A national agency for research equipment is fitting out humanoid robots for university laboratories and test halls. It invites tenders for a right-hand, five-finger robotic hand that handles everyday objects and hand tools.

1. Supply 300 hands a year.
2. Provide 20 joints, at least 16 of them driven independently. The fingers must also spread sideways.
3. Press with 10 N at the tip pad of every digit, thumb included, in any pose and for as long as the task lasts.
4. Bring each fingertip back to the same place within 1 mm.
5. Reach no more than 240 mm from the wrist face with straight fingers. Keep the palm under 110 mm wide, thumb aside, and the hand under 1.25 kg.
6. The digits must give way when pushed with the power off.
7. Sense touch at 80 points or more, over the palm and all digits, each from 20 g to 2 kg.
8. Fit the robot's wrist: four M3 screws on a 38 mm circle, on its two axes, and one push-pull socket with an M12 body in the centre for power and USB 2.0. Everything else lies inside the hand, with no lead showing.
9. Run from 24 to 60 V, drawing at most 4 A (232 W at 58 V).
10. Work in dry halls from -20 to 60 °C.
11. A technician must be able to exchange one finger whole and leave the other fingers in place.
12. Aim for a price of 15,000 euros a hand, with no more than 40,000 euros of dedicated tooling over the contract.
13. The maker is a small precision machining shop with four bench fitters. Long fitting jobs that only one person can do at a time will hold up delivery.

## Design

## What 10 N asks of a finger

I take a human finger: 40 mm from knuckle to middle joint, 23 mm to the tip joint, 29.8 mm to the end. The pad's working point is 22 mm beyond the tip joint, so the straight finger loads its knuckle with 10 N × 85 mm = 0.85 N m. The straight thumb is longer: 10 N × (35 + 37 + 47) mm = 1.19 N m at its root.

A pitch of 23 mm keeps four fingers well inside a 110 mm palm. Two 10 mm gearmotors fit side by side in that, in a module 21.8 mm wide. Each finger gets three drives and the thumb four, which makes 16. The four fingertips are coupled to their middle joints.

## Getting force to the knuckle

| Choice | Option | Result |
|---|---|---|
| Knuckle drive | Gearmotors geared straight to the hinge | Each of two must give 0.43 N m; a 10 mm gearhead bears about 0.1 to 0.15 |
| | Tendons on 6 mm drums | 0.85 N m on a pulley of 12 mm radius is 71 N, or 0.11 N m at each of two drums: a gearhead's limit, with nothing left for peaks |
| | **Screws and push rods** | 7 mN m from the gearhead is enough |
| Screw | Sliding, 3 × 0.5 | Lead angle 3.0°, friction angle about 5.7°: it locks when pushed |
| | **Ball screw, 3 × 0.5** | Rolling friction lets it run back |
| Thumb drive | Screws and rods | Rods must cross two root axes; a second family of pieces to make |
| | **Bought micro servos** | Compact and ready, but short of lasting torque |
| Housings | Die cast | Five finger housings at about 12,000 euros a die break the tooling limit |
| | **Milled** | No dies |

Two rods push the heel behind each knuckle. Together they bend the finger; against each other they swing it. The hinge lies 3.9 mm under the palm-side skin, which puts the rods 12.1 mm behind it. A hinge at mid-depth would leave 6.2 mm and ask 69 N a rod, more than the drive has.

## Force at both ends of travel

A base motor gives 1.5 mN m. Through 5:1 at 0.9 and a 0.5 mm lead that is 85 N, and about 63 N after gear, screw and slider losses. The link motor gives 0.7 mN m, through 16:1 at 0.8, and 85 N after a quarter is lost.

| Axis, worst place | Needed for 10 N | Available |
|---|---|---|
| Knuckle at 90°, lever 8.4 mm | 850 / (2 × 8.4) + 3 for the spring = 54 N a rod; about 60 N on one of them when swung by 5° | 63 N |
| Middle joint, straight, lever 9.5 mm, tip coupled at 1.2 | (450 + 1.2 × 220) / 9.5 = 75 N | 85 N |
| Thumb root, straight | 1.19 N m | 0.86 lasting, 1.5 peak |
| Thumb opposition | 10 N × 0 mm, as the press lies in one plane with this axis; only bellows and weight remain | 0.86 lasting |
| Thumb bend | 0.84 N m | 0.86 lasting |
| Thumb tip | 0.47 N m | 0.49 lasting |

Each screw runs in a matched pair of angular-contact bearings rated at 300 N static thrust. At twice the rated current a rod pushes 126 N, and the link screw 170 N.

## Taking up play for 1 mm

Ball joints, nuts and pins all have play. A tension spring from the base to the heel, 2 N on the straight finger and 4.5 N at 90°, keeps both rods pushing. A torsion spring does the same for the tip linkage. The thumb has no such springs: at 119 mm, 0.48° of play in its root servo is already 1 mm, so the play of all four servos has to be worked out. The finger encoders count from a stop, so the sliders run back to their stops at every start.

The knuckle's cross is one hardened piece, so a side load on the bent finger can't work its arms loose. The finger hinges run on bronze bushes.

## Pieces and how they are made

| Pieces | Material | Process | What it asks of the shape |
|---|---|---|---|
| Wrist flange | 7075-T6 | turned, milled | round body, holes along the axis |
| Frame, finger bases, links, thumb pieces | 7075-T6 | milled, anodised | corner radii for cutters, bores open to a reamer |
| Palm shells | 6061-T6 | milled, anodised | 1.5 mm wall, open toward the seam |
| Push rods | stainless 304 | laser-cut, reamed | flat, one thickness |
| Drive links, knuckle plates | 42CrMo4 | laser-cut, reamed | flat, one thickness |
| Knuckle cross | stainless 420 | milled, hardened, ground | round journals |
| Sliders | phosphor bronze | milled | open seat for the nut |
| Spur gears | 42CrMo4 | turned, hobbed | hub smaller than the tooth roots |
| Springs | spring steel | wound | hooks or legs at the ends |
| Pads, palm skin, bellows | NBR | moulded | thin, drawn off a core |

All four fingers are alike, so three moulds serve twelve finger pads. Nine moulds serve the whole hand. That is where the tooling money goes.

The main bought parts are 12 gearmotors with encoders, 12 ball screws, four servos, bearings, ball joints, bushes and the touch arrays.

## Leads, power and heat

Each finger has its own driver board in front of its base, so only supply and bus reach it. Two leads cross the knuckle between bonded sleeves. Their free 48 mm lies in a bow behind a steel guard and gives the 8 mm that the joint asks. The touch strip crosses the middle and tip joints as a flex 0.05 mm thick, whose free spans bend no tighter than R 5.

Two 15 V, 5 A converters feed the fingers and the thumb. At 24 V the 4 A limit gives 96 W, less than the converters' 150 W, so the controller lowers the speed first.

With no fan, a thermal pad leads the base motors' heat into the aluminium back shell. I estimate that the palm sheds 10 W at 30 K, while rated load on all digits makes 18 W. So the finger motors need a higher gear ratio, to draw less current; it has to be worked out for a hall at 60 °C, and costs speed and makes the digits harder to push back.

## Building and exchanging fingers

The fitters build and test fingers as separate modules, side by side, so no single bench holds up the rest. The thumb's root goes onto the frame first, then fingers and boards, then the shells. Bellows and thumb follow.

To exchange a finger, the hand comes off the arm. The back shell is held by four screws. The thumb comes off its yoke, the yoke comes off its neck, and the palm cover follows. Then the finger's board and two base screws free the module.

## Check against the brief

| Need | Verdict |
|---|---|
| 300 a year, four fitters | to be tested on the first batch |
| 20 joints, 16 driven, spreading | met: 5 × 4 joints, 4 × 3 + 4 drives, 22° of swing to each side |
| 10 N at each tip | met for short holds, by calculation |
| 10 N without time limit | missed: the straight thumb holds 0.86 / 0.119 = 7 N, and less where the bellows resists; all digits together are limited by heat; the thumb's root servo must hold 1.19 N m plus the bellows' resistance and the thumb's weight without time limit, and will weigh more; the bend and tip servos have only 0.02 N m to spare, which the thumb's weight may use up, so their lasting hold is still to be checked; a swung knuckle has only about 3 N to spare on one of its rods, on estimated losses, and the new gear ratio must add to that |
| Return within 1 mm | to be tested |
| 240 mm reach | met, 217.3 mm |
| 110 mm palm | met, 96.5 mm over the pad's ridges, without the thumb's bellows |
| 1.25 kg | met as modelled, 1.1 kg; that leaves 0.15 kg for brakes, a stronger thumb root servo and knuckle cuffs, which is still to be checked |
| Gives way unpowered | to be tested |
| 80 touch points, 20 g to 2 kg | number met, 94 points; the arrays are rated from 10 g to 2.5 kg, but their range under the rubber is to be tested |
| Wrist fit | met: four M3 holes on the 38 mm circle, on both axes, round one 8-pole M12 socket |
| No lead showing | missed: all leads run inside, but the knuckles are open where two of them cross; a stretch cuff must cover each knuckle, and its drag has to be tested |
| 24 to 60 V, 4 A | met by design, at reduced speed on low supply: the cut-off opens no lower than 61.7 V, and the controller keeps the draw to 4 A |
| -20 to 60 °C | missed with all digits loaded: 30 × 18 / 10 = 54 K brings the palm to 114 °C; the rest to be tested, above all the heat at 60 °C |
| One finger exchanged whole | met for the four fingers, but the thumb and its yoke have to come off first |
| Price and tooling | not costed; 15,000 euros a hand, and 40,000 for the nine moulds and any fixtures, have to be confirmed by quotes before release; milled housings, flat laser-cut rods and links, like fingers and bought servos serve them |

I accept two more trade-offs. A straight finger that swings alone meets its neighbour at about 5°; the full 22° holds only when straight fingers spread or swing together. Beyond the knuckle cuffs the finger hinges are open, which suits dry halls only.

One thing I can't accept: with no brakes, a grip is lost with the power, and a hand tool may fall on someone. The drives need brakes that close without power yet slip when a digit is pushed; their slip torque has to be worked out, and they cost room and weight.

To the buyer: the model that follows has none of these changes yet. Brakes, the thumb's root servo, gear ratio and knuckle cuffs all hold up its release.

design.py (build123d, millimetres) builds the pieces and their assembly, and ends with product, the parts list, where each made piece names the folder of its shop programs. Its other words: bodies: what moves as one, the first standing still; joins: how the copies of a body hold; joints: a tree, each at 0 in the pose drawn; stops: copies that meet at the end of a range; loops: pins that close a linkage; couples: gears, screws, belts and cables; springs: their two ends; cables: drawn only; order: each copy with the way it comes from, and how far; show: about six seconds of the product at work; stands: false if it is held, hung or bolted down; mounted: what a wall, door or bench holds; bends: pressed aside as the other moves; part_of: the larger machine; yearly: how many are made in a year; spec: the ratings, loads, sizes and flows of such a product; drives: what moves each axis; tools: tool points with their payload; tolerances: datums, sizes and fits that matter, by piece. Part 1 of 4:

FILE: design.py
"""Five-finger dexterous right hand: 20 joints, 16 of them driven, with touch arrays under its pads.

Each finger is a module. Two gearmotors in its base push rods by ball screws: together they bend the knuckle, against each other they
swing it. A third gearmotor in the first link bends the middle joint, and a coupler takes the tip along. The thumb has four micro servos.
"""

import math
from functools import cache

from build123d import *


# ---------------------------------------------------------------- general sizes
PIN = 2  # hinge pins, journals and motor shafts
TIGHT, PLAY = 0.02, 0.03  # interference of press fits; what a turned or ground journal is under size
PRESS, RUN = PIN - TIGHT, 2.03  # reamed holes: tight on a dowel, and running on it
BOND, FLAT = 0.02, 0.8  # play for retaining compound; the drive flat on shafts and journals, from the axis
LEAD_IN, BREAK, RUN_OUT = 0.3, 0.15, 0.6  # chamfers, and those of short seats; what a reamer leaves at the floor of a hole
POINT = 0.3  # a drill's point, in diameters
CLEAR = {1.6: 1.8, 2: 2.2, 2.5: 2.7, 3: 3.4}  # clearance holes
HEAD, MICRO_HEAD, SUNK = {1.6: 3, 2: 3.8}, {1.6: 2.8, 2: 3.5}, 0.05  # countersinks; the heads of JCIS 10-70 class 3, which lie that far under
PITCH = {1.6: 0.35, 2: 0.4, 2.5: 0.45, 3: 0.5}
SPINDLE_BEARING, FLANGE_T = (6, 2.5, 7.2), 0.6  # flanged angular-contact bearings: outside, width, flange
FILM = 0.2  # touch arrays
RIDGE_W, RIDGE_H, RIDGE_PITCH, MIDDLE_RIDGE_PITCH = 0.35, 0.25, 2.45, 1.8
DOT_D, DOT_X = 0.6, 3.2  # the pits over the pressure points
ARRAY_HALF, TAIL_W, TAIL_X = 3.4, 1.3, -2.75  # the touch arrays, and the flex between them

# ---------------------------------------------------------------- fingers: z from the knuckle's bend axis, y as in the hand
FINGER_PITCH, KNUCKLE_Z, SETBACK = 23, 124.5, 4
FINGERS = {"index": (1.5 * FINGER_PITCH, KNUCKLE_Z - SETBACK), "middle": (0.5 * FINGER_PITCH, KNUCKLE_Z),
           "ring": (-0.5 * FINGER_PITCH, KNUCKLE_Z - SETBACK), "little": (-1.5 * FINGER_PITCH, KNUCKLE_Z - 2 * SETBACK)}
HINGE_Y, SWING_Z, FIRST_LENGTH, MIDDLE_LENGTH, TIP_LENGTH = -11.5, -4, 40, 23, 29.8
HALF, FRONT, BACK, FRONT_R, BACK_R, PAD, PROUD = 8, -15.4, 4.2, 4.5, 3.5, 0.7, 0.15  # the fingers' section; how far the pads lie in it and stand out
FORK, TONGUE, TONGUE_R, EAR_R = 4.6, 4.2, 3.2, 5.5  # half widths of forks and tongues
PIN_FLOOR = 6.7  # where the hinge pins' blind holes end
WRAP_Y = BACK - BACK_R  # the pads wrap round the sides to here
ROOT_Z, WINDOW_TOP, WINDOW_BOTTOM, WINDOW_ARCH, SHOULDER_Z, HOOD_Z = -2.6, 4.3, 34.6, 0.8, 41.6, 53
FIRST_PAD_Z, BACK_NOTCH = (6.4, 33.6), (3.2, 6.3)
HEEL_BALL, BALL_X, BALL_D, SOCKET_D, SOCKET_W, STUD_LENGTH = (0.6, -7), 6.9, 3.5, 5, 1.5, 2.3
ROD_LENGTH, ROD_EYE, ROD_W = 43.5, 3.3, 2.4
EYE_D, HUB_D, HUB_Y, ARM_D = 4, 5.2, (-13.3, -7.8), 2.5
BUSH_D, BUSH_L, BUSH_FLANGE, SWING_BUSH_L, JOINT_BUSH_L = 3, 1.5, 4.5, 6, 2.2
PLATE_Y, PLATE_T, CHEEK_Y = -15.1, 1.5, (-7.5, -5)
PLATE_SCREWS, PLATE_PEG = [(6.4, -6.6), (-5, -9.6)], (0, -9.6)
SWING_HEAD_D, SWING_HEAD_T = 3.6, 0.5

# finger base
MODULE, BASE_TEETH, LINK_TEETH, GEAR_W, GEAR_HUB, GEAR_HUB_D, BACKLASH = 0.4, 24, 20, 2, 0.2, 3, 0.04
DRIVE_X, SCREW_Y = 5.35, 9
MOTOR_Y = SCREW_Y + MODULE * BASE_TEETH
BASE_HALF, BASE_FRONT, BASE_BACK, BASE_TOP, BASE_BOTTOM = 10.9, 4.4, 13.4, -20.5, -62
PAIR = 2 * (SPINDLE_BEARING[1] - FLANGE_T)  # between the flanges of a spindle's matched bearings, whose rings abut
DECK = PAIR - 0.04  # it never holds them apart
CRADLE_Z, WEB, WEB_FRONT, WEB_BACK, WEB_END, POST_Z = -29, 2, -4.5, -1.9, -31.3, (-12, -7.2)
BRACE_HALF, BRACE_Z, SHOE_Z, SLOT_W, LEAD_SLOT_Z = 4.5, (-27, -14.8), (-58, -53.5), 1.6, -59
GUSSET_R, BRACE_R = 3, 1.55  # where the brace's walls meet the block: beside them, and under them
BASE_SCREWS_Z = (-28.8, -55.5)
BASE_MOTOR_D, BASE_MOTOR_L, MOTOR_SEAT = 10, 32, 1
BALL_SCREW_D, BALL_SCREW_LEAD, BASE_SCREW_L, LINK_SCREW_L, NUT_D, NUT_L = 3, 0.5, 32, 22, 6, 6
NUT_SEAT, LIP_D = NUT_D + 0.05, 3.4  # each slider's lip takes its nut's thrust
SLIDER_D, SLIDER_SPAN, LUG_X, LUG_R, STROKE = 7.5, (-11, 5), 2.3, 2, (-2.5, 20.5)  # the span: from the stud
SLIDER_Z = HEEL_BALL[1] - ROD_LENGTH
STOP_PIN, SPRING_PIN, SPRING_EAR = (1.4, SLIDER_Z + STROKE[0] - LUG_R - PIN / 2), (1, -9.9), (4, 1.9)  # the ear: half width and radius
SPRING_D, SPRING_WIRE, SPRING_HOOKS, SPRING_WAY = 3.5, 0.4, (4, 2.8), (3.65, -2.9, 5.4)  # the hooks: lower and upper, pin to coils; the way: half width, front and back
WAY_R = 2.55  # in the corners of the spring's way
HOOK_WAY = STOP_PIN[0] + PIN / 2 + SPRING_D + 0.5  # the spring's lower hook goes down behind the stop pin, in a slot that ends here

# drive in the first link
LINK_MOTOR_D, LINK_MOTOR_L, LINK_MOTOR_Y, BULKHEAD_Z = 8, 22.5, -9.6, 7.1
LINK_SCREW_Y = LINK_MOTOR_Y + MODULE * LINK_TEETH
ROOM_Y, GEAR_ROOM, HEEL_TOP, NUT_WAY, BOSS_Y, BOSS_Z = (-13.7, 3), (-14.2, 3.4), 2.2, 2.5, 0.8, (33.2, 40)
LINK_SLIDER_Z, LINK_SLIDER_HALF, LINK_SLIDER_END, LINK_T = 15, 3.6, 3.3, 0.8
COVER_SCREWS, COVER_SEAT, COVER_PEGS, PEG_D, PEG_L = [(2.4, 8.9), (2.4, 34.8)], 5.8, [(-0.7, -0.5), (2.3, 38.3)], PIN - 0.05, 1.4
TAIL_Z = 32  # the slot that the root array is threaded through
FLEX_ROOM, FLEX_DEEP = (-12.4, 0.6, 17.5), 1.6  # in the wall under the middle joint: front, back and lower end

# the leads across the knuckle
LEAD_ROOM, LEAD_DEEP = [(-9.6, -4), (-3.6, -4), (2.6, 18, 20), (2.6, 30, 8), (-9.6, 30)], 1.8  # in the cover
LEAD_ROUND, LEAD_ROUND_R = (-15.4, 2.8), 7  # they lie on this as the knuckle bends
GUARD, GUARD_T = [(-10.3, 1.6, 1.1), (-1.4, 1.6, 1.1), (3.2, 17.9, 20), (3.2, 30.6, 8), (-6.5, 30.6, 1.1), (-10.3, 27.6, 1.1)], 0.3
GUARD_X = (FORK + SUNK, FORK + SUNK + GUARD_T)  # it lies under the parting face by more than its glue is thick
GRIP_W, GRIP_L, GRIP_WALL = 3.1, 2.5, 0.3  # the sleeves that hold them
COVER_GRIP, BASE_GRIP = (-9, 30, 128), (-7.5, -10.4, 255)  # y and z of each sleeve's mouth, and the way into it, from y toward z

# linkage of the middle and tip joints: (y, z) from the middle joint's axis, the tip pin from the tip joint's
HEEL_PIN, COUPLER_PIN, TIP_PIN, PIN_EYE = (9.6, -3.5), (5.6, -6.9), (4.2, -2.7), 1.7
STEM, CHEEK = 1.7, 3.6  # half widths of the coupler's stem and fork
TIP_WINDOW, WHORL_Z = 4.3, 21.5
STEM_FACE, COIL_R, COIL_WIRE, COILS, COIL_PITCH, COIL_FLOOR = 3.5, 1.65, 0.35, 8, 0.38, -2.2  # the tip's spring, and the faces that its legs press
ROOT_ARRAY_Z, MIDDLE_ARRAY_Z, TIP_ARRAY_Z = (10.1, 29.9), (5.9, 17.9), (13.3, 24.3)
LOOP_R, LOOP_BACK, LOOP_Z = 1.3, 12.5, (7.6, 13.2)  # the flex's slot in the tip: half width, back, and how high it is cut from the fork and from the front
# z, left, right, front, back, front left corner (across, deep), front right radius, back radius
TIP_ROWS = [(TIP_WINDOW, 8, 8, 3.9, 15.7, 4.5, 4.5, 4.5, 3.5), (12, 8, 8, 4, 15.6, 5, 5, 5, 4.8), (19, 7.9, 7.9, 3.2, 14.8, 6, 6, 6, 6.2),
            (23, 7.5, 7.5, 1.9, 13.9, 6.3, 6.3, 6.3, 6.5), (26, 6.4, 6.4, 0.2, 12.7, 5.8, 5.8, 5.8, 5.7), (28.3, 4.4, 4.4, -2.2, 10.8, 4, 4, 4, 3.8),
            (29.4, 2.5, 2.5, -4.2, 9, 2.2, 2.2, 2.2, 2), (TIP_LENGTH, 0.9, 0.9, -5.7, 7.5, 0.7, 0.7, 0.7, 0.7)]
TIP_PAD_EDGE = [(-7, 5.2), (-1, 5.2, 5), (5.5, 11.5, 11), (7.5, 23, 12), (10.5, 32), (-7, 32)]
CORE_HALF, CORE_FRONT = 4.2, -1

# ---------------------------------------------------------------- palm
PALM_HALF, PALM_FRONT, PALM_BACK, WALL, SKIN, SEAM_Y, NECK_Z = 47, 17.5, 27.3, 1.5, 0.9, 3, 8.8
# columns as for the fingertip, and last the depth of the hollows between the knuckles
PALM_ROWS = [(NECK_Z, 24.5, 24.5, 24.5, 24.5, 24, 24, 24, 24, 0), (13.5, 29, 26.5, 26.5, 25.3, 26, 24, 24.5, 22.5, 0),
             (18.3, 33.8, 32.5, 30, 26.2, 31, 25.5, 26, 18.5, 0), (23.3, 40.3, 40, 33.5, 27, 40, 27, 27, 12.5, 0),
             (28, 45.5, 45.5, 35.5, PALM_BACK, 47, 27.5, 28, 8.5, 0), (35, PALM_HALF, PALM_HALF, 37, PALM_BACK, 50, 28, 27, 7, 0),
             (45, PALM_HALF, PALM_HALF, 37, PALM_BACK, 50, 28, 25, 7, 0), (56, PALM_HALF, PALM_HALF, 35, PALM_BACK, 48, 26, 21, 7, 0),
             (68, PALM_HALF, PALM_HALF, 29, PALM_BACK, 42, 19, 12, 7, 0), (76, PALM_HALF, PALM_HALF, 23, PALM_BACK, 28, 11.5, 6.5, 7, 0),
             (83, PALM_HALF, PALM_HALF, 18, PALM_BACK, 9, 6.4, 5.5, 7, 0.1), (88, PALM_HALF, PALM_HALF, PALM_FRONT, PALM_BACK, 5.5, 5.5, 5.5, 7, 0.4),
             (104, PALM_HALF, PALM_HALF, PALM_FRONT, PALM_BACK, 5.5, 5.5, 5.5, 7, 1.3), (112, PALM_HALF, PALM_HALF, PALM_FRONT, 24.3, 5.5, 5.5, 5.5, 7, 1.5),
             (120, PALM_HALF, PALM_HALF, PALM_FRONT, 19, 5.5, 5.5, 5.5, 6.5, 0.9), (130, PALM_HALF, PALM_HALF, PALM_FRONT, 15.5, 5.5, 5.5, 5.5, 6, 0.2)]
PEAK_X, FALL_LEFT, FALL_RIGHT = FINGERS["middle"][0], 0.165, 0.2  # every seam across the palm peaks under the middle finger
RIM_Z, BACK_RIM_Z, SIDE_RIM_Z = 118.2, 128.2, (111.3, 114.5)
UPPER_PAD_Z, SKIN_TOP_Z, HEEL_SKIN, BACK_PAD_Z, PAD_SIDE_Y = (90.6, 116), 89, 1.1, (58.5, 113), -5
SIDE_SCREW_Y, SIDE_SCREW_DROP = 0.4, 3
LAP_X, LAP_DROP = (44.45, 45.9), 5.8  # the back shell's tongues under the side screws, clear of the swung rods
SOCKET_Y, SILL_Z = -9, (16, 31)  # the thumb's opening under the bellows: its floor, and the heights between which its sill is cut square
SOCKET = [(4, 18, 18), (26, 18, 8), (39, SILL_Z[1] - 1), (60, SILL_Z[1] - 1), (60, 63), (4, 63, 24)]
SILL = [(12, -34), (25, -20, 20), (30, -13.2, 6), (38, SOCKET_Y, 6), (60, SOCKET_Y), (60, -34)]
VENTS, VENT_X, VENT_PITCH, VENT_Z, VENT_W = 7, -5.6, 2.05, (11.4, 13.6), 1.1
FLANGE_D, FLANGE_FLAT, BOSS_D, BOSS_H, BOSS_CIRCLE = 54.5, 24.9, 7, 1.5, 38
SPIGOT_D, SPIGOT_H, WRIST_SOCKET_D, NECK_SCREW, NECK_BORE = 16, 2.5, 12, (19.3, 8.5), 29.6
FOOT_SCREWS, FOOT_H, SEAT_Z, FLANGE_SEATS = [(sx * 10.5, sy * 8.5) for sx in (-1, 1) for sy in (-1, 1)], 5, 6, {3: 6, 2: 4.2}
FRAME_Y, FRAME_TOP, FRAME_EDGE, STANDOFF = (-6.2, -3.2), -21, [(26, 21), (40, 29)], 2
FOOT_HALF, WINDOW, WINDOW_Z, PIN_RELIEF = (14, 11.8), (14, 4), -60.25, 2
MOTOR_PAD = (42, 22.7, (72, 82))  # half width, front, heights
PALM_DOTS, HEEL_DOT, PALM_TAIL = [(-23, 90.3), (-23, 103), (23, 94), (23, 106.9)], (-15.3, 27.4), (0, 96)
RIB_X, PAD_CORNER = (-41, 42), 4

# ---------------------------------------------------------------- boards, about their middles
BOARD_T, DRIVER_SIZE, DRIVER_Z, DRIVER_HOLES = 1, (21.6, 40), -37, [(-8, 10.5), (8, -10)]
DRIVER_SOCKETS = {"inner": (-5.2, -16.6), "outer": (5.2, -16.6), "link": (5.2, 16.6), "touch": (-5.2, 16.6), "bus": (-3.5, -10.5)}
MAIN_SIZE, MAIN_AT, MAIN_CUT, MAIN_HOLES = (47, 39), (-18.5, 35.5), (27, 16), [(-20.5, 16.5), (20.5, 16.5), (-20.5, -2), (5, -16.5)]
MAIN_SOCKETS = {"little": (-14, 12.5), "ring": (-8.4, 12.5), "middle": (8.4, 12.5), "index": (14, 12.5), "palm": (-20, 7), "thumb": (19, 0.4), "host": (13, -15.5)}
POWER_SIZE, POWER_AT, POWER_FOOT, POWER_HOLES = (39, 32), (-23.5, 38.3), [(-19.5, -19.5), (2.5, -19.5), (13.2, -14.8), (19.5, -8.5)], [(12, 13.3), (-16.5, 13), (-16.5, -13)]
POWER_SOCKETS, GAP_PAD = {"wrist": (-9.7, -11.8), "thumb": (-16.2, 0)}, (0.6, 14.6, -8, 10)
STACK_AT, STACK_PITCH, STACK_COLUMNS, STACK_SOCKET_H = (-17, 48.8), 2, 6, 4.5  # the header that joins both boards through the frame, in the hand's coordinates

# ---------------------------------------------------------------- thumb
THUMB_ROOT, NECK_RISE, THUMB_REACH, TIP_AXIS = (24.9, -28, 38.5), 4, 35, (37, -4.6)  # the root axes cross under the bellows
ROOT_ANGLE, OPPOSE_ANGLE, BEND_ANGLE, TIP_ANGLE = 27, 49.5, 67.5, 46
SERVO_HEAD, SERVO_TAIL, SERVO_HALF, SERVO_T, SERVO_R = 9.8, 25, 10.25, 11.65, 2.5
SERVO_HOLES = [(u, s * 8.2) for u in (7.8, -23) for s in (-1, 1)]
HORN_D, HORN_Z, HORN_HOLES = 16, 14, [(sx * 4.1, sy * 2.9) for sx in (-1, 1) for sy in (-1, 1)]
SERVO_WAIST, SERVO_SOCKET, SERVO_NOTCH, HEEL_SCREW = (8.7, 6), -3, (-3.8, 9.9), -17  # the leads' channel and sockets
YOKE_T, YOKE_R, YOKE_GAP, NECK_D, NECK_SCREWS = 2.5, 8.2, 14, 13, [(sy * 2.6, sz * 3.9) for sy in (-1, 1) for sz in (-1, 1)]
EAR_GAP, EAR_LEAD_IN, PILOT_D, PLUG_WAY = HORN_Z + 0.03, (1.2, 0.5), 4, 6.5  # inside fork and yoke; the root horn's pilot; the slot that passes a plug
YOKE_BACK, FORK_GAP, LINER_D = YOKE_GAP + YOKE_T, 13.6, 4
ROOT_SERVO_Y = THUMB_ROOT[1] + SERVO_TAIL + 0.1 + YOKE_T + HORN_Z
BODY_HALF, BODY_GAP, BODY_HEEL = 13.3, 11.7, -13.3
EAR_Y, TIP_HUB_D, KEY, KEY_DRAW, KEY_PLAY = (11.8, 13.7), 12.5, (12, 3.6, 1), 0.25, 0.08  # the tip's ears; the servo's hubs, their keys' length, width and height, and the room over and beside them
PIVOT_HEAD_D, PIVOT_HEAD_T, PIVOT_SEAT_D, COLLAR_Z = 6.5, 0.7, 7.6, (14.4, 18)
THUMB_ROWS = [(COLLAR_Z[1], 13.7, 13.7, 14, 8.8, 4, 4, 4, 2.5), (19.3, 12.2, 12.2, 14.3, 7.4, 4.6, 4.6, 4.6, 2.7), (21.5, 10.9, 10.9, 14.6, 5.8, 5.4, 5.4, 5.4, 3.2),
              (25, 10.2, 10.2, 14.6, 4.7, 6.2, 6.2, 6.2, 4), (32, 9.7, 9.7, 14.2, 4.3, 6.8, 6.8, 6.8, 4.6), (40, 9.3, 9.3, 13.2, 4.1, 7, 7, 7, 5),
              (47, 8.6, 8.6, 11.5, 3.8, 6.6, 6.6, 6.6, 5), (52, 7.4, 7.4, 9.6, 3.1, 5.8, 5.8, 5.8, 4.7), (56, 5, 5, 7, 1.5, 4, 4, 4, 3.5),
              (57.8, 2.6, 2.6, 4.7, -0.2, 2.1, 2.1, 2.1, 1.9), (58.3, 0.9, 0.9, 3.2, -1.5, 0.7, 0.7, 0.7, 0.7)]
THUMB_PAD_EDGE = [(-18, 18.6), (-12.5, 18.6), (-9.6, 22, 3), (-7.6, 40, 20), (-3.6, 49.6, 6), (7, 51.5), (7, 62), (-18, 62)]
THUMB_SEAM, SEAM_W, SEAM_DEEP = [(-8.4, 22.8), (-7.5, 31), (-6.3, 40), (-4.7, 45.5), (-2.2, 49), (1.2, 49.9)], 0.6, 0.1  # the hairline beside the pad
THUMB_TIP_SCREWS = [(-1.9, 24), (0, 44.5)]
THUMB_ARRAY_Z, THUMB_LOOP = (26, 49), [(-11, 12), (7, 12), (7, 16, 5), (4.5, 21.5, 4), (-11, 21.5)]  # the array, and the room for its flex
THUMB_PAD_X, THUMB_PAD_TOP = (13, 41), 8.7
# the bellows' meridians, from the top round by the palm's edge: control points at lip, waist and shoulder
MERIDIANS = [((29.5, -31, 69), (33.5, -43, 58.5), (36.5, -44, 51)), ((48.5, -33.5, 66), (45, -38, 58), (45.5, -38.5, 50)),
             ((51, -10.5, 71), (53, -17.5, 60.5), (49.5, -29, 49)), ((51, -3, 49), (55.5, -15.5, 48), (51, -25.5, 39)),
             ((51.5, -5, 32.5), (51.5, -15, 32.5), (46, -26, 28.5)), ((43, -4.5, 19.5), (44.5, -18, 19.5), (40.5, -27, 20.5)),
             ((31.5, -9.5, 13), (33.5, -21.5, 11.5), (32.5, -35, 15.5)), ((20.5, -22.5, 12), (19, -35.5, 11), (24, -41, 16)),
             ((7.5, -31.5, 13), (9, -44, 15.5), (18.5, -47, 22.5)), ((-2, -40.5, 28.5), (7.5, -47, 30.5), (19.5, -49.5, 34.5)),
             ((-1.5, -41, 47.5), (7, -48, 46), (20.5, -51, 43.5)), ((13.5, -35.5, 64), (17, -47.5, 55.5), (28, -49, 50.5))]
BELLOWS_WALL, FOLDS, FOLD_W, CROWN = 1, (0.23, 0.49, 0.75), 0.075, (18.2, 10.5, 15.5)
FOLD_DEPTHS = (2.4, 1.8, 1.8, 1.6, 1.8, 1.8, 1.6, 1.6, 2.2, 2.6, 2.6, 2.6)
CROWN_STEP = ((1.2, 0), (2.3, 0.8))  # the shallow last fold: how far beyond the shoulder, and how deep
PALM_CORE = (24, -2, 43)  # the lip turns in toward here
APRON_X, APRON_Y, APRON_TOP = VENT_X + VENTS * VENT_PITCH + 1, SEAM_Y - 1, 58  # the bellows' apron begins beside the vents

ROOT = Pos(THUMB_ROOT) * Rot(0, ROOT_ANGLE, 0)
OPPOSED = ROOT * Rot(0, 0, -OPPOSE_ANGLE)
YOKE = OPPOSED * Pos(THUMB_REACH, 0, NECK_RISE)
THUMB = YOKE * Rot(0, -BEND_ANGLE, 0)
THUMB_TIP = THUMB * Pos(TIP_AXIS[0], 0, TIP_AXIS[1]) * Rot(0, -TIP_ANGLE, 0) * Plane((0, 0, 0), (0, -1, 0), (1, 0, 0)).location

# ---------------------------------------------------------------- sketches and features
ADD, CUT, KEEP = Mode.ADD, Mode.SUBTRACT, Mode.INTERSECT
WAY = {"x": Vector(1, 0, 0), "y": Vector(0, 1, 0), "z": Vector(0, 0, 1)}
FAR = 150


def plane(axis, at):
    """The sketch plane square to an axis. Its coordinates are (y, z), (x, z) or (x, y)."""
    return {"x": Plane.YZ.offset(at), "y": Plane.XZ.offset(-at), "z": Plane.XY.offset(at)}[axis]


def toward(way, *at):
    """A place whose z points that way."""
    return Plane(at, z_dir=way).location


def spot(place, *point):
    return list((place * Pos(*point)).position)


def heading(place, *way):
    return list((place * Pos(*way)).position - place.position)


def outline(*corners):
    """A closed profile through corners (u, v), rounded where a radius follows."""
    points, turns = [Vector(*c[:2]) for c in corners], []
    for before, p, after, c in zip(points[-1:] + points, points, points[1:] + points[:1], corners):
        a, b, r = (before - p).normalized(), (after - p).normalized(), c[2] if len(c) > 2 else 0
        half = math.acos(a.dot(b)) / 2
        turns.append((p + a * (r / math.tan(half)), p + (a + b).normalized() * (r / math.sin(half) - r), p + b * (r / math.tan(half))) if r else (p,))
    edges = []
    for turn, following in zip(turns, turns[1:] + turns[:1]):
        edges += [Edge.make_three_point_arc(*turn)] if len(turn) > 1 else []
        edges += [Edge.make_line(turn[-1], following[0])] if (turn[-1] - following[0]).length > 1e-6 else []
    face = Face(Wire(edges))
    return face if face.normal_at().Z > 0 else -face


def rect(u0, u1, v0, v1, r=0):
    return outline((u0, v0, r), (u1, v0, r), (u1, v1, r), (u0, v1, r))


def disc(d, at=(0, 0)):
    return Face(Wire.make_circle(d / 2, Plane((*at, 0))))


def bar(p, q, r):
    """A round-ended bar from p to q."""
    return Pos(*p) * Rot(0, 0, math.degrees(math.atan2(q[1] - p[1], q[0] - p[0]))) * rect(-r, math.dist(p, q) + r, -r, r, r)


def slot(length, width):
    return bar(((width - length) / 2, 0), ((length - width) / 2, 0), width / 2)


def band(points, width):
    """A strip of that height along a smooth line that runs from left to right."""
    low, high = (Edge.make_spline([Vector(u, v + s * width / 2) for u, v in points]) for s in (-1, 1))
    return Face(Wire([low, Edge.make_line(low @ 1, high @ 1), high, Edge.make_line(high @ 0, low @ 0)]))


def prisms(axis, a, b, *profiles):
    return [Solid.extrude(plane(axis, a) * face, WAY[axis] * (b - a)) for profile in profiles for face in profile.faces()]


def pad(axis, a, b, *profiles, mode=ADD):
    """Extrudes profiles along an axis from a to b into the piece being built."""
    for profile in profiles if mode == ADD else [Compound([f for p in profiles for f in p.faces()])]:
        extrude([plane(axis, a) * face for face in profile.faces()], amount=abs(b - a), dir=WAY[axis] * math.copysign(1, b - a), mode=mode)


def pocket(axis, a, b, *profiles):
    pad(axis, a, b, *profiles, mode=CUT)


def turned(axis, profile, *places, mode=ADD):
    """Revolves a profile of (radius, place along the axis) about each of the places."""
    flip = -1 if axis == "y" else 1
    face = Plane.XZ * outline(*[(r, flip * s, *rest) for r, s, *rest in profile])
    add([plane(axis, 0).location * Pos(*p) * Solid.revolve(face, 360, Axis.Z) for p in places or [(0, 0)]], mode=mode)


def hole(axis, mouth, end, d, *places, blind=False, lead=0):
    """Drilled holes from their mouth to end; a blind one ends in the drill's point. lead: a chamfer or countersink at the mouth."""
    way = math.copysign(1, end - mouth)
    start = [(0, mouth), (d / 2 + lead, mouth), (d / 2, mouth + way * lead)] if lead else [(0, mouth), (d / 2, mouth)]
    turned(axis, [*start, (d / 2, end), (0, end + way * POINT * d * blind)], *places, mode=CUT)


def sunk(axis, mouth, end, size, *places):
    """Clearance holes for countersunk screws."""
    hole(axis, mouth, end, CLEAR[size], *places, lead=(HEAD[size] - CLEAR[size]) / 2)


def face_holes(d, x=0, y=0):
    """The two tapped holes in the face of a gearmotor of that diameter."""
    return [(x + s * d / 4, y + s * d / 4) for s in (-1, 1)]


def both(u0, u1):
    """A span and its mirror image."""
    return [(u0, u1), (-u1, -u0)]


def evenly(rows, count):
    """Rows at even steps on curves that pass through the given ones and never overshoot them."""
    steps = [math.hypot(b[0] - a[0], max(abs(v - u) for u, v in zip(a[1:5], b[1:5]))) for a, b in zip(rows, rows[1:])]
    rates = [[(v - u) / h for u, v in zip(a, b)] for a, b, h in zip(rows, rows[1:], steps)]
    slopes = [rates[0], *([2 * p * q / (p + q) if p * q > 0 else 0 for p, q in zip(a, b)] for a, b in zip(rates, rates[1:])), rates[-1]]
    for i in range(count):
        s, k = i * sum(steps) / (count - 1), 0
        while k < len(steps) - 1 and s > steps[k]:
            s, k = s - steps[k], k + 1
        t, h = s / steps[k], steps[k]
        yield [(1 + 2 * t) * (1 - t) ** 2 * a + t * (1 - t) ** 2 * h * p + t * t * (3 - 2 * t) * b + t * t * (t - 1) * h * q
               for a, b, p, q in zip(rows[k], rows[k + 1], slopes[k], slopes[k + 1])]


def ring(z, left, right, front, back, across, deep, right_r, back_r, hollow=None):
    """One section of a sculpted body: four quarter ellipses between straight sides; the palm's back waves over its four knuckles."""
    corners = [(-left, -front, (0, deep), (across, 0)), (right, -front, (-right_r, 0), (0, right_r)), (right, back, (0, -back_r), (-back_r, 0)), (-left, back, (back_r, 0), (0, -back_r))]
    bends = [[Vector(x + a[0] * s + b[0] * t, y + a[1] * s + b[1] * t, z) for s, t in ((1, 0), (0.448, 0), (0, 0.448), (0, 1))] for x, y, a, b in corners]
    edges = [e for bend, following in zip(bends, bends[1:] + bends[:1]) for e in (Edge.make_bezier(*bend), Edge.make_line(bend[-1], following[0]))]
    if hollow is not None:
        a, b, shares = bends[2][-1], bends[3][0], (0, 0.07, 0.21, 0.36, 0.5, 0.64, 0.79, 0.93, 1)
        waves = [a + (b - a) * s - Vector(0, hollow * (k in (2, 4, 6))) for k, s in enumerate(shares)]
        edges[5] = Edge.make_spline(waves, [b - a, b - a], parameters=list(shares), scale=False)
    return Wire(edges)


def sculpted(rows, count, out=0.0, trim=lambda z, left, right: (left, right)):
    """A smooth solid through rows. out: grown by that much, square to its skin; trim: narrows its sides, by height."""
    rows, rings = list(evenly(rows, count)), []
    for k, (z, *row) in enumerate(rows):
        a, b = rows[max(k - 1, 0)], rows[min(k + 1, count - 1)]
        sides = [out * math.hypot(1, (b[i] - a[i]) / (b[0] - a[0])) for i in (1, 2, 3, 4)]
        left, right, front, back = (v + s for v, s in zip(row, sides))
        widths = trim(z, left, right)
        radii = [(v + min(sides, key=abs) * 0.2 + (sum(sides) / 4) * 0.8) * sum(widths) / (left + right) for v in row[4:8]]
        rings.append(ring(z - 0.2 * (k == 0 and out < 0), *widths, front, back, *radii, *row[8:]))
    return Solid.make_loft(rings)


def shrunk(rows, by):
    """Rows of a domed body, smaller all round and at its end."""
    first, last = rows[0][0], rows[-1][0]
    return [(z - by * ((z - first) / (last - first)) ** 2, *(v - by * min(1, rest[0] / rows[0][1]) for v in rest)) for z, *rest in rows]


def whorl(centre, way, distance, pitch, count):
    """Nested thin cones about a line from centre, which cut fingerprint rings at that pitch into a dome that far away."""
    angles = lambda k: [math.atan((k + share) * pitch / distance) * (1 + 0.012 * k) for share in (0.4, 0.85)]
    wedges = [outline(*[(r * math.sin(a), r * math.cos(a)) for r, a in ((3, low), (40, low), (40, high), (3, high))]) for low, high in map(angles, range(count))]
    return [Plane(centre, z_dir=way).location * Rot(0, 0, 37) * Solid.revolve(Plane.XZ * wedge, 360, Axis.Z) for wedge in wedges]


def ridged(half, front, back, r, lines, high=RIDGE_H, wide=RIDGE_W):
    """A prism with round front corners and a ridge along each line; a line lists its heights at even steps from side to side."""
    def line_round(line, up, out):
        x, y, c, z = half + out, front - out, r + out, [h + up for h in line]
        face = [Vector((x - c) * (2 * k / (len(z) - 3) - 1), y, h) for k, h in enumerate(z[1:-1])]
        turns = [[face[i], Vector(s * (x - 0.448 * c), y, (z[i] * 2 + face[i].Z) / 3), Vector(s * x, y + 0.448 * c, z[i]), Vector(s * x, y + c, z[i])] for s, i in ((-1, 0), (1, -1))]
        ends = [turns[1][-1], Vector(x, back, z[-1]), Vector(-x, back, z[0]), turns[0][-1]]
        return Wire([Edge.make_bezier(*turns[0][::-1]), Edge.make_bezier(*face), Edge.make_bezier(*turns[1]), *map(Edge.make_line, ends, ends[1:])])
    level = lambda z: line_round([z] * len(lines[0]), 0, 0)
    hoops = [line_round(line, up, out) for line in lines for up, out in ((-wide, 0), (0, high), (wide, 0))]
    return Solid.make_loft([level(min(lines[0]) - 4), *hoops, level(max(lines[-1]) + 4)], ruled=True)


def grooved(body, floor, cutters):
    """A body with grooves down to a smaller one, where the cutters cross its skin."""
    return body.cut(*cutters).fuse(floor)


# ---------------------------------------------------------------- finger base and knuckle, about the knuckle's axis
DRIVES_X = (-DRIVE_X, DRIVE_X)


def beside(station, along, across=0.0):
    """A station is (y, z) and a direction, in degrees from y toward z. This is the point that far along it, and that far to its left."""
    y, z, way = station
    return tuple(Vector(y, z) + Vector(along, across).rotate(Axis.Z, way))[:2]


def make_finger_base():
    """Carries two gearmotors, their ball screws and the knuckle. Its web and shoe lie in the frame's slot; the shoe holds the sliders' stop pin."""
    (low, high), (half, front, back), bores = BRACE_Z, SPRING_WAY, [(x, SCREW_Y) for x in DRIVES_X]
    with BuildPart() as base:
        pad("z", BASE_BOTTOM, BASE_TOP, rect(-BASE_HALF, BASE_HALF, BASE_FRONT, BASE_BACK))
        cradle_r = BASE_HALF - DRIVE_X
        pad("z", CRADLE_Z, BASE_TOP, outline((-BASE_HALF, SCREW_Y), (BASE_HALF, SCREW_Y), (BASE_HALF, MOTOR_Y + cradle_r, cradle_r), (-BASE_HALF, MOTOR_Y + cradle_r, cradle_r)))
        neck = [(-9, POST_Z[0]), (-7.5, POST_Z[0] - 2), (-7.5, BASE_TOP + 2), (-5.5, BASE_TOP)]
        pad("x", -WEB, WEB, outline(*neck, (WEB_FRONT, BASE_TOP), (WEB_FRONT, WEB_END), (WEB_BACK, WEB_END), (WEB_BACK, high), (-3.6, high), (CHEEK_Y[1], POST_Z[1]), (-9, POST_Z[1])),
            rect(WEB_FRONT, BASE_FRONT, *SHOE_Z))
        brace = outline(*neck, (FRAME_Y[1] + 0.1, BASE_TOP), (FRAME_Y[1] + 0.1, low), (BASE_FRONT, low), (BASE_FRONT, BASE_TOP), (3.4, BASE_TOP), (3.4, high - 2.2), (1.2, high),
                        (-3.6, high, 1.5), (-5.4, POST_Z[0] + 2), (-9, POST_Z[0] + 2))
        pad("x", -BRACE_HALF, BRACE_HALF, brace)
        toe, start = BRACE_HALF + GUSSET_R, BASE_FRONT - GUSSET_R  # its walls carry the force of both rods, and flare into the block behind them
        plan = rect(-toe, toe, start, BASE_FRONT) - [disc(2 * GUSSET_R, (s * toe, start)) for s in (-1, 1)]
        side = outline((start, BASE_TOP), (start, low), (BASE_FRONT, low, BRACE_R), (BASE_FRONT, CRADLE_Z), (SCREW_Y, CRADLE_Z), (SCREW_Y, BASE_TOP))
        add(prisms("z", CRADLE_Z, BASE_TOP, plan)[0] & prisms("x", -toe, toe, side)[0])
        pad("x", BRACE_HALF, BRACE_HALF + LEAD_DEEP, brace & rect(BASE_GRIP[0], 0, BASE_GRIP[1] - 3, BASE_GRIP[1] - 0.3))  # the leads' sleeve lies between this jaw and the post
        post_front = PLATE_Y + PLATE_T
        pad("y", post_front, -9, rect(-7.4, 7.8, *POST_Z, 1), bar(PLATE_SCREWS[0], (PLATE_SCREWS[0][0], POST_Z[1] - 2), 1.4))
        pad("y", post_front, CHEEK_Y[1], rect(-HUB_D / 2, HUB_D / 2, POST_Z[0], POST_Z[1]))
        pad("y", *CHEEK_Y, bar((0, SWING_Z), (0, POST_Z[1] - 1), HUB_D / 2))
        pad("y", PLATE_Y + 0.3, post_front, disc(PIN - PLAY, PLATE_PEG))
        nose = front - WAY_R * (math.sqrt(2) - 1)  # the spring's way narrows at 45 degrees in front, where the web joins the walls
        pocket("z", low, high + 1, outline(*[(x, y, WAY_R) for x, y in ((0, nose), (half, nose + half), (half, back), (-half, back), (-half, nose + half))]))
        pocket("z", WEB_END, low, rect(-half, half, WEB_BACK, back, WAY_R))
        pocket("y", BASE_FRONT, HOOK_WAY, rect(-WEB - 1, WEB + 1, SHOE_Z[1], WEB_END))
        pocket("z", BASE_BOTTOM, SHOE_Z[1], bar((0, STOP_PIN[0] - 1.4), (0, HOOK_WAY - SLOT_W / 2), SLOT_W / 2))  # for its hook
        pocket("x", BRACE_HALF, HALF, bar(beside(BASE_GRIP, -1), beside(BASE_GRIP, GRIP_L + 1), GRIP_W / 2))
        pocket("z", BASE_BOTTOM, LEAD_SLOT_Z, bar((0, BASE_FRONT - 1), (0, BASE_BACK + 1), SLOT_W / 2))  # for the motors' leads
        hole("x", WEB, -WEB, PRESS, STOP_PIN, lead=BREAK)
        hole("y", CHEEK_Y[0], CHEEK_Y[1], PIN, (0, SWING_Z), lead=LEAD_IN)
        hole("y", post_front, -9, 1.6, *PLATE_SCREWS)
        hole("y", WEB_FRONT, STOP_PIN[0] - 1.4, 2, *[(0, z) for z in BASE_SCREWS_Z], blind=True)
        hole("z", BASE_BOTTOM, BASE_TOP - DECK, SLIDER_D, *bores, lead=LEAD_IN)
        hole("z", BASE_TOP, BASE_TOP - DECK, SPINDLE_BEARING[0] + BOND, *bores)
        hole("z", CRADLE_Z, BASE_TOP - MOTOR_SEAT, BASE_MOTOR_D + 0.05, *[(x, MOTOR_Y) for x in DRIVES_X])
        hole("z", BASE_TOP, BASE_TOP - MOTOR_SEAT, CLEAR[2], *[(x, MOTOR_Y) for x in DRIVES_X])
        sunk("z", BASE_TOP, BASE_TOP - MOTOR_SEAT, 1.6, *[p for x in DRIVES_X for p in face_holes(BASE_MOTOR_D, x, MOTOR_Y)])
        pocket("y", BASE_FRONT - BRACE_R, SCREW_Y - 1, *[bar((s * (WEB + 1.35), BASE_BOTTOM - 3), (s * (WEB + 1.35), low - 1.4), 1.35) for s in (-1, 1)])
    return base.part


def make_knuckle_plate():
    """Front cheek of the knuckle's fork. A peg on the base places it and takes its share of the rods' force."""
    with BuildPart() as plate:
        pad("y", PLATE_Y, PLATE_Y + PLATE_T, outline((-7.6, POST_Z[0], 1), (8.4, POST_Z[0], 1), (8.4, -5.3, 1.8), (2.8, -4.1, 2), (0, -0.7, 2.4), (-2.8, -4.1, 2), (-7.6, -5.3, 3)))
        hole("y", PLATE_Y, PLATE_Y + PLATE_T, PIN, (0, SWING_Z))
        hole("y", PLATE_Y + PLATE_T, PLATE_Y, PIN, PLATE_PEG, lead=LEAD_IN)
        sunk("y", PLATE_Y, PLATE_Y + PLATE_T, 1.6, *PLATE_SCREWS)
    return plate.part


def make_swing_pin():
    length = CHEEK_Y[1] - PLATE_Y
    with BuildPart() as pin:
        turned("z", [(0, -length), (PIN / 2 - 0.2, -length), ((PIN - PLAY) / 2, -length + 0.4), ((PIN - PLAY) / 2, -PLATE_T), ((PIN + TIGHT) / 2, 0.2 - PLATE_T),
                     ((PIN + TIGHT) / 2, 0), (SWING_HEAD_D / 2, 0), (SWING_HEAD_D / 2, SWING_HEAD_T), (0, SWING_HEAD_T)])
    return pin.part


SHOULDER, JOURNAL_END = FORK - 0.05, FORK + BUSH_L - 0.1
CROSS_JOURNAL = [((PIN - PLAY) / 2, SHOULDER), ((PIN - PLAY) / 2, JOURNAL_END - 0.2), (PIN / 2 - 0.2, JOURNAL_END)]


def knuckle_cross(journal, bore):
    arm = [(ARM_D / 2, SHOULDER), *journal, (0, JOURNAL_END)]
    with BuildPart() as cross:
        pad("y", *HUB_Y, disc(HUB_D, (0, SWING_Z)))
        pad("x", -HUB_D / 2, HUB_D / 2, outline((HUB_Y[0], SWING_Z), (2 * HINGE_Y - HUB_Y[0], SWING_Z), (2 * HINGE_Y - HUB_Y[0], EYE_D / 2, 1.8), (HUB_Y[0], EYE_D / 2, 1.8)))
        turned("x", [*[(r, -s) for r, s in arm[::-1]], *arm], (HINGE_Y, 0))
        hole("y", HUB_Y[1], HUB_Y[0], bore, (0, SWING_Z), lead=LEAD_IN)
    return cross.part


def make_knuckle_cross():
    """Hub, eye and both arms in one hardened piece: a side load on the bent finger goes through no fit. It swings on a bronze bush."""
    return knuckle_cross(CROSS_JOURNAL, BUSH_D)

def gear(teeth):
    """A spur gear with a hub below it and a D bore for its shaft's flat."""
    pitch_r, angle = MODULE * teeth / 2, math.radians(20)
    base_r, root_r, tip_r = pitch_r * math.cos(angle), pitch_r - 1.25 * MODULE, pitch_r + MODULE
    involute = lambda r: math.sqrt(max(r * r / base_r ** 2 - 1, 0)) - math.acos(min(base_r / r, 1))
    half = lambda r: (math.pi * MODULE / 2 - BACKLASH) / (2 * pitch_r) + involute(pitch_r) - involute(r)
    edges = []
    for k in range(teeth):
        at = lambda r, side, k=k: Vector(r, 0).rotate(Axis.Z, math.degrees(side * half(r)) + 360 * k / teeth)
        flank = [root_r, pitch_r, tip_r]
        edges += [Edge.make_line(at(root_r, -1), at(base_r, -1)), Edge.make_three_point_arc(at(base_r, -1), *[at(r, -1) for r in flank[1:]]), Edge.make_line(at(tip_r, -1), at(tip_r, 1)),
                  Edge.make_three_point_arc(at(tip_r, 1), at(pitch_r, 1), at(base_r, 1)), Edge.make_line(at(base_r, 1), at(root_r, 1)), Edge.make_line(at(root_r, 1), at(root_r, -1, k + 1))]
    with BuildPart() as wheel:
        pad("z", GEAR_HUB, GEAR_HUB + GEAR_W, Face(Wire(edges)))
        pad("z", 0, GEAR_HUB, disc(GEAR_HUB_D))
        pocket("z", 0, GEAR_HUB + GEAR_W, disc(RUN) & rect(-PIN, FLAT + BOND, -PIN, PIN))
    return wheel.part


def make_base_gear():
    return gear(BASE_TEETH)


def make_link_gear():
    return gear(LINK_TEETH)


def base_slider(side):
    """Holds a ball nut and runs in the base's bore; its lug takes the rod's ball stud, and lands on the stop pin. About the stud's height."""
    (low, high), stud_y, lug = SLIDER_SPAN, HEEL_BALL[0] - SCREW_Y, [side * (x - DRIVE_X) for x in (FORK, LUG_X)]
    with BuildPart() as slider:
        pad("z", low, high, disc(SLIDER_D - 0.05))
        pad("x", *lug, bar((stud_y, 0), (-LUG_R, 0), LUG_R))
        hole("z", low, NUT_L / 2, NUT_SEAT, (0, 0), lead=0.2)
        hole("z", NUT_L / 2, high, LIP_D, (0, 0))
        hole("x", *lug, 2, (stud_y, 0))
    return slider.part


def make_base_slider():
    return base_slider(1)


def make_inner_base_slider():
    return base_slider(-1)


def make_push_rod():
    ends = [(0, 0), (0, -ROD_LENGTH)]
    with BuildPart() as rod:
        pad("x", -SOCKET_W / 2, SOCKET_W / 2, bar(*ends, ROD_W / 2), *[disc(2 * ROD_EYE, p) for p in ends])
        fillet([e for e in rod.edges().filter_by(Axis.X) if abs(abs(e.center().Y) - ROD_W / 2) < 0.01], 2)
        hole("x", SOCKET_W / 2, -SOCKET_W / 2, SOCKET_D + BOND, *ends, lead=BREAK)
    return rod.part


# ---------------------------------------------------------------- first link, about the knuckle's axis
def section(shift=0.0):
    """The fingers' cross-section."""
    return Pos(0, shift) * outline((-HALF, FRONT, FRONT_R), (HALF, FRONT, FRONT_R), (HALF, BACK, BACK_R), (-HALF, BACK, BACK_R))


def wrap(inset, shift=0.0):
    """What lies in front of the pads' edges and outside a smaller section."""
    r, x = FRONT_R - inset, HALF - inset
    return Pos(0, shift) * outline((-x, WRAP_Y), (-x, FRONT + inset, r), (x, FRONT + inset, r), (x, WRAP_Y), (HALF + 2, WRAP_Y), (HALF + 2, FRONT - 2), (-HALF - 2, FRONT - 2), (-HALF - 2, WRAP_Y))


def window(edge, way):
    """The opening of a fork: an arch whose crown lies at edge, open for 12 that way."""
    ends = [Vector(s * FORK, edge + way * WINDOW_ARCH) for s in (-1, 1)]
    far = [Vector(p.X, edge + way * 12) for p in ends]
    return Face(Wire([Edge.make_three_point_arc(ends[0], (0, edge), ends[1]), *map(Edge.make_line, [ends[1], far[1], far[0]], [far[1], far[0], ends[0]])]))


def dots(front, deep, *heights):
    hole("y", front - 1, front + deep, DOT_D, *[(s * DOT_X, z) for s in (-1, 1) for z in heights])


def tail_slot(inset=0.0):
    return bar((0.3 - ARRAY_HALF, TAIL_Z), (ARRAY_HALF - 0.3, TAIL_Z), 0.8 - inset)


def array_bed(span, tail):
    """The recess in a pad for a touch array and its flex."""
    return rect(-ARRAY_HALF - 0.1, ARRAY_HALF + 0.1, span[0] - 0.1, span[1] + 0.1) + rect(*TAIL_LANE, *tail)


TAIL_LANE = (TAIL_X - TAIL_W / 2 - 0.1, TAIL_X + TAIL_W / 2 + 0.1)


def first_pad_zone():
    return outline((FRONT - 3, FIRST_PAD_Z[0]), (-10, FIRST_PAD_Z[0], 6), (-4, 3, 6), (WRAP_Y + 1, 3), (WRAP_Y + 1, FIRST_PAD_Z[1]), (FRONT - 3, FIRST_PAD_Z[1]))


@cache
def first_link_blank():
    """Both halves of the first link, with the ears of both joints and the recess for its pad."""
    with BuildPart() as blank:
        pad("z", ROOT_Z, FIRST_LENGTH + EAR_R, section())
        ear = disc(2 * EAR_R, (HINGE_Y, FIRST_LENGTH)) & outline((FRONT - 3, 0), (0, 0), (0, FIRST_LENGTH + EAR_R + 1), (HINGE_Y - 1.5, FIRST_LENGTH + EAR_R + 1), (FRONT - 3, FIRST_LENGTH))
        pad("x", -HALF, HALF, outline((FRONT - 0.5, ROOT_Z, 4), (BACK + 1, ROOT_Z), (BACK + 1, SHOULDER_Z), (FRONT - 0.5, SHOULDER_Z)) + ear, mode=KEEP)
        add(prisms("z", 0, FIRST_LENGTH, wrap(PAD))[0] & prisms("x", -HALF - 3, HALF + 3, first_pad_zone())[0], mode=CUT)
    return blank.part


def make_finger_first_link():
    """The first link but for its thumb-side wall. It houses the middle joint's drive; the push rods meet its heel."""
    deck = BULKHEAD_Z + DECK
    with BuildPart() as link:
        add(first_link_blank())
        pocket("x", FORK, HALF + 1, rect(-FAR, FAR, -FAR, FAR))
        pad("x", -FORK, FORK, outline((-3.2, 0), (-1.8, HEEL_BALL[1] - 2.4, 2.2), (3, HEEL_BALL[1] - 2.4, 2.2), (BACK - 0.4, ROOT_Z), (BACK - 0.4, 0)),  # heel
            rect(ROOM_Y[1], BACK, SHOULDER_Z - 1, HOOD_Z))
        pad("x", -SPRING_EAR[0], SPRING_EAR[0], bar(SPRING_PIN, (SPRING_PIN[0], HEEL_BALL[1]), SPRING_EAR[1]))  # for the knuckle spring's pin
        pocket("x", -FORK, FORK, outline((GEAR_ROOM[0], ROOT_Z - 1), (-3.2, ROOT_Z - 1), (-3.2, HEEL_TOP), (GEAR_ROOM[1], HEEL_TOP, 1.05), (GEAR_ROOM[1], BULKHEAD_Z, 1.05),
                                         (GEAR_ROOM[0], BULKHEAD_Z, 1.05)))
        pocket("x", -FORK, FORK, outline((ROOM_Y[0], deck, 1.3), (ROOM_Y[1], deck, 1.05), (ROOM_Y[1], BOSS_Z[0], 1.05), (BOSS_Y, BOSS_Z[0], 0.3), (BOSS_Y, BOSS_Z[1], 0.6),
                                         (ROOM_Y[1], BOSS_Z[1], 1.3), (ROOM_Y[1], HOOD_Z + 1), (ROOM_Y[0], HOOD_Z + 1)))
        front, back, end = FLEX_ROOM  # the touch strip's flex rolls in here
        pocket("x", -FORK - FLEX_DEEP, -FORK, outline((front, end, 5), (back, end, 5), (back, SHOULDER_Z + 1), (HINGE_Y + EAR_R - 0.5, SHOULDER_Z + 1), (HINGE_Y + EAR_R - 0.5, WINDOW_BOTTOM + 0.4, 5),
                                                      (front, WINDOW_BOTTOM, 1.05)))
        pocket("y", FRONT - 1, GEAR_ROOM[0], window(WINDOW_TOP, -1))
        pocket("y", FRONT - 1, ROOM_Y[0], window(WINDOW_BOTTOM, 1), tail_slot())
        pocket("y", ROOM_Y[1], BACK, bar((0, HOOD_Z - 3), (0, HOOD_Z + 3), STEM + 0.1))
        pocket("y", FRONT, LINK_SCREW_Y + NUT_WAY, rect(-NUT_WAY, NUT_WAY, 2 * HEEL_BALL[1], HEEL_TOP))  # the driver's way to the spindle's nut
        pocket("y", LINK_SCREW_Y, BACK, bar((0, SPRING_PIN[1] + 2.2), (0, 2 * HEEL_BALL[1]), SLOT_W / 2))  # for the spring's hook
        pocket("y", ROOM_Y[1] - 1, BACK, rect(-BACK_NOTCH[0], BACK_NOTCH[0], HEEL_TOP + 1.1, BACK_NOTCH[1], 0.8))
        hole("z", BOSS_Z[1] + 1, BOSS_Z[0] - 1, SPINDLE_BEARING[0] + 0.2, (0, LINK_SCREW_Y))  # the reamer's way past the boss
        hole("z", deck, BULKHEAD_Z, SPINDLE_BEARING[0] + BOND, (0, LINK_SCREW_Y))
        hole("z", deck + 1, BULKHEAD_Z + MOTOR_SEAT, LINK_MOTOR_D + 0.05, (0, LINK_MOTOR_Y))
        hole("z", BULKHEAD_Z, deck, CLEAR[2], (0, LINK_MOTOR_Y))
        sunk("z", BULKHEAD_Z, BULKHEAD_Z + MOTOR_SEAT, 1.6, *[(-x, y) for x, y in face_holes(LINK_MOTOR_D, 0, LINK_MOTOR_Y)])
        hole("x", FORK, -FORK, 2, HEEL_BALL)
        for x0, x1 in both(SPRING_EAR[0], FORK):  # the pin's way past the heel
            pocket("x", x0, x1, disc(3.1, SPRING_PIN))
        hole("x", SPRING_EAR[0], -SPRING_EAR[0], PIN + BOND, SPRING_PIN, lead=BREAK)
        hole("x", FORK, FORK - 4, 1.6, *COVER_SCREWS, blind=True)
        hole("x", FORK, NUT_WAY, PIN, COVER_PEGS[0], lead=0.2)
        hole("x", FORK, FORK - PEG_L - 1, PIN, COVER_PEGS[1], blind=True, lead=0.2)
        hole("x", -FORK, -FORK - BUSH_L - RUN_OUT, BUSH_D - TIGHT, (HINGE_Y, 0), lead=BREAK)
        hole("x", -FORK, -PIN_FLOOR, PRESS, (HINGE_Y, FIRST_LENGTH), blind=True, lead=BREAK)
    return link.part


def make_finger_link_cover():
    """The first link's thumb-side wall, with a room for the leads' slack. Two pegs take the load of both hinges."""
    with BuildPart() as cover:
        add(first_link_blank())
        pocket("x", -HALF - 1, FORK, rect(-FAR, FAR, -FAR, FAR))
        room = outline(*LEAD_ROOM) + rect(HINGE_Y, LEAD_ROOM[0][0], ROOT_Z - 1, 0) - disc(2 * LEAD_ROUND_R, LEAD_ROUND)
        y, z = beside(COVER_GRIP, GRIP_L)
        pocket("x", FORK, FORK + LEAD_DEEP, room + bar(COVER_GRIP[:2], (y, z), GRIP_W / 2) + bar((y, z), (y, z + 2), GRIP_W / 2))
        pocket("x", FORK, GUARD_X[1], outline(*GUARD))
        pad("x", FORK - PEG_L, FORK, *[disc(PEG_D, p) for p in COVER_PEGS])
        hole("x", FORK, FORK + BUSH_L + RUN_OUT, BUSH_D - TIGHT, (HINGE_Y, 0), lead=BREAK)
        hole("x", FORK, PIN_FLOOR, RUN, (HINGE_Y, FIRST_LENGTH), blind=True, lead=BREAK)
        hole("x", HALF, COVER_SEAT, 3.2, *COVER_SCREWS)
        hole("x", COVER_SEAT, FORK, CLEAR[1.6], *COVER_SCREWS)
    return cover.part


def make_lead_guard():
    """Sunk into the cover, it shuts the moving leads off from gears, spindle and drive link."""
    with BuildPart() as guard:
        pad("x", *GUARD_X, Face(outline(*GUARD).outer_wire().offset_2d(-0.1)))
    return guard.part


def make_finger_first_pad():
    with BuildPart() as skin:
        add(ridged(HALF + PROUD, FRONT - PROUD, BACK, FRONT_R + PROUD, [[4 + k * RIDGE_PITCH + rise for rise in (0, 0.3, 0.7, 1.6, 3)] for k in range(12)]))
        pad("z", -5, FIRST_LENGTH, wrap(PAD), mode=KEEP)
        pad("x", -HALF - 1, HALF + 1, first_pad_zone(), mode=KEEP)
        pocket("y", FRONT + PAD - FILM, FRONT + PAD, array_bed(ROOT_ARRAY_Z, (ROOT_ARRAY_Z[0], TAIL_Z + 0.6)))
        dots(FRONT, 0, 11.2, 26.4)
    return skin.part


def make_link_slider():
    """Holds the ball nut in the first link and runs on its back wall, between two stops; its trunnions take the drive links."""
    front, back, end = LINK_MOTOR_Y + LINK_MOTOR_D / 2 + 0.2 - LINK_SCREW_Y, ROOM_Y[1] - LINK_SCREW_Y - 0.05, LINK_SLIDER_END
    with BuildPart() as slider:
        pad("x", -LINK_SLIDER_HALF, LINK_SLIDER_HALF, outline((front, -end), (back, -end, 1.2), (back, end, 1.2), (front, end)))
        pad("x", 0.1 - FORK, FORK - 0.1, disc(PIN))
        hole("z", -end, NUT_L - end, NUT_SEAT, (0, 0), lead=BREAK)
        hole("z", NUT_L - end, end, LIP_D, (0, 0))
    return slider.part


# ---------------------------------------------------------------- middle link and its linkage, about the middle joint's axis
SLIDER_PIN = (LINK_SCREW_Y - HINGE_Y, LINK_SLIDER_Z - FIRST_LENGTH)
COUPLER_END = (TIP_PIN[0], MIDDLE_LENGTH + TIP_PIN[1])


def make_drive_link():
    """Pushes the middle link's heel; its short arm pushes the coupler."""
    with BuildPart() as link:
        pad("x", -LINK_T / 2, LINK_T / 2, bar(SLIDER_PIN, HEEL_PIN, PIN_EYE) + bar(HEEL_PIN, COUPLER_PIN, PIN_EYE))
        hole("x", LINK_T / 2, -LINK_T / 2, PRESS, HEEL_PIN, COUPLER_PIN)
        hole("x", LINK_T / 2, -LINK_T / 2, RUN, SLIDER_PIN)
    return link.part


def middle_sides():
    """The middle link's side walls, between the ears of its neighbours."""
    return rect(-6, 17, SHOULDER_Z - FIRST_LENGTH + 0.3, MIDDLE_LENGTH - TONGUE_R - 0.3) - disc(2 * EAR_R + 0.6)


def make_finger_middle_link():
    """A tongue at each end for two bronze bushes, a heel for the drive links, and a channel in its back for the coupler."""
    floor, start = 2.4, SHOULDER_Z - FIRST_LENGTH + 0.3
    with BuildPart() as link:
        pad("z", 0, MIDDLE_LENGTH, section(-HINGE_Y) - wrap(PAD, -HINGE_Y))
        pad("x", -HALF, HALF, middle_sides(), mode=KEEP)
        tongue = outline((-TONGUE_R, -4, 2.2), (0, -4, 1.5), (1.2, -2), (1.8, 0), (floor, 1), (floor, MIDDLE_LENGTH), (-TONGUE_R, MIDDLE_LENGTH))
        pad("x", -TONGUE, TONGUE, tongue + disc(2 * TONGUE_R) + disc(2 * TONGUE_R, (0, MIDDLE_LENGTH)) + rect(0, 7, start + 0.5, 8) + (rect(0, 4.1, 1, 3) - disc(2.2, (4.1, 1.3))))
        pad("x", -CHEEK, CHEEK, bar(HEEL_PIN, (HEEL_PIN[0], 4), PIN_EYE + 0.1))
        pocket("x", -STEM - 0.1, STEM + 0.1, rect(floor, 20, -10, MIDDLE_LENGTH - 2) - disc(2 * TONGUE_R) - disc(2 * TONGUE_R, (0, MIDDLE_LENGTH)))
        pocket("x", -CHEEK - 0.1, CHEEK + 0.1, rect(floor, 20, HOOD_Z - FIRST_LENGTH + 0.5, MIDDLE_LENGTH + 4) - disc(2 * TONGUE_R, (0, MIDDLE_LENGTH)))
        pocket("y", ROOM_Y[1] - HINGE_Y - 0.3, 20, rect(-FORK - 0.2, FORK + 0.2, -5, HOOD_Z - FIRST_LENGTH + 1, 1.55))
        pocket("y", -TONGUE_R - 1, TONGUE_R + 1, rect(-STEM - 0.1, STEM + 0.1, MIDDLE_LENGTH + COIL_FLOOR, MIDDLE_LENGTH + 4))  # for the tip's spring
        hole("x", TONGUE, -TONGUE, BUSH_D - TIGHT, (0, 0), (0, MIDDLE_LENGTH), lead=BREAK)
        hole("x", CHEEK, -CHEEK, RUN, HEEL_PIN, lead=BREAK)
    return link.part
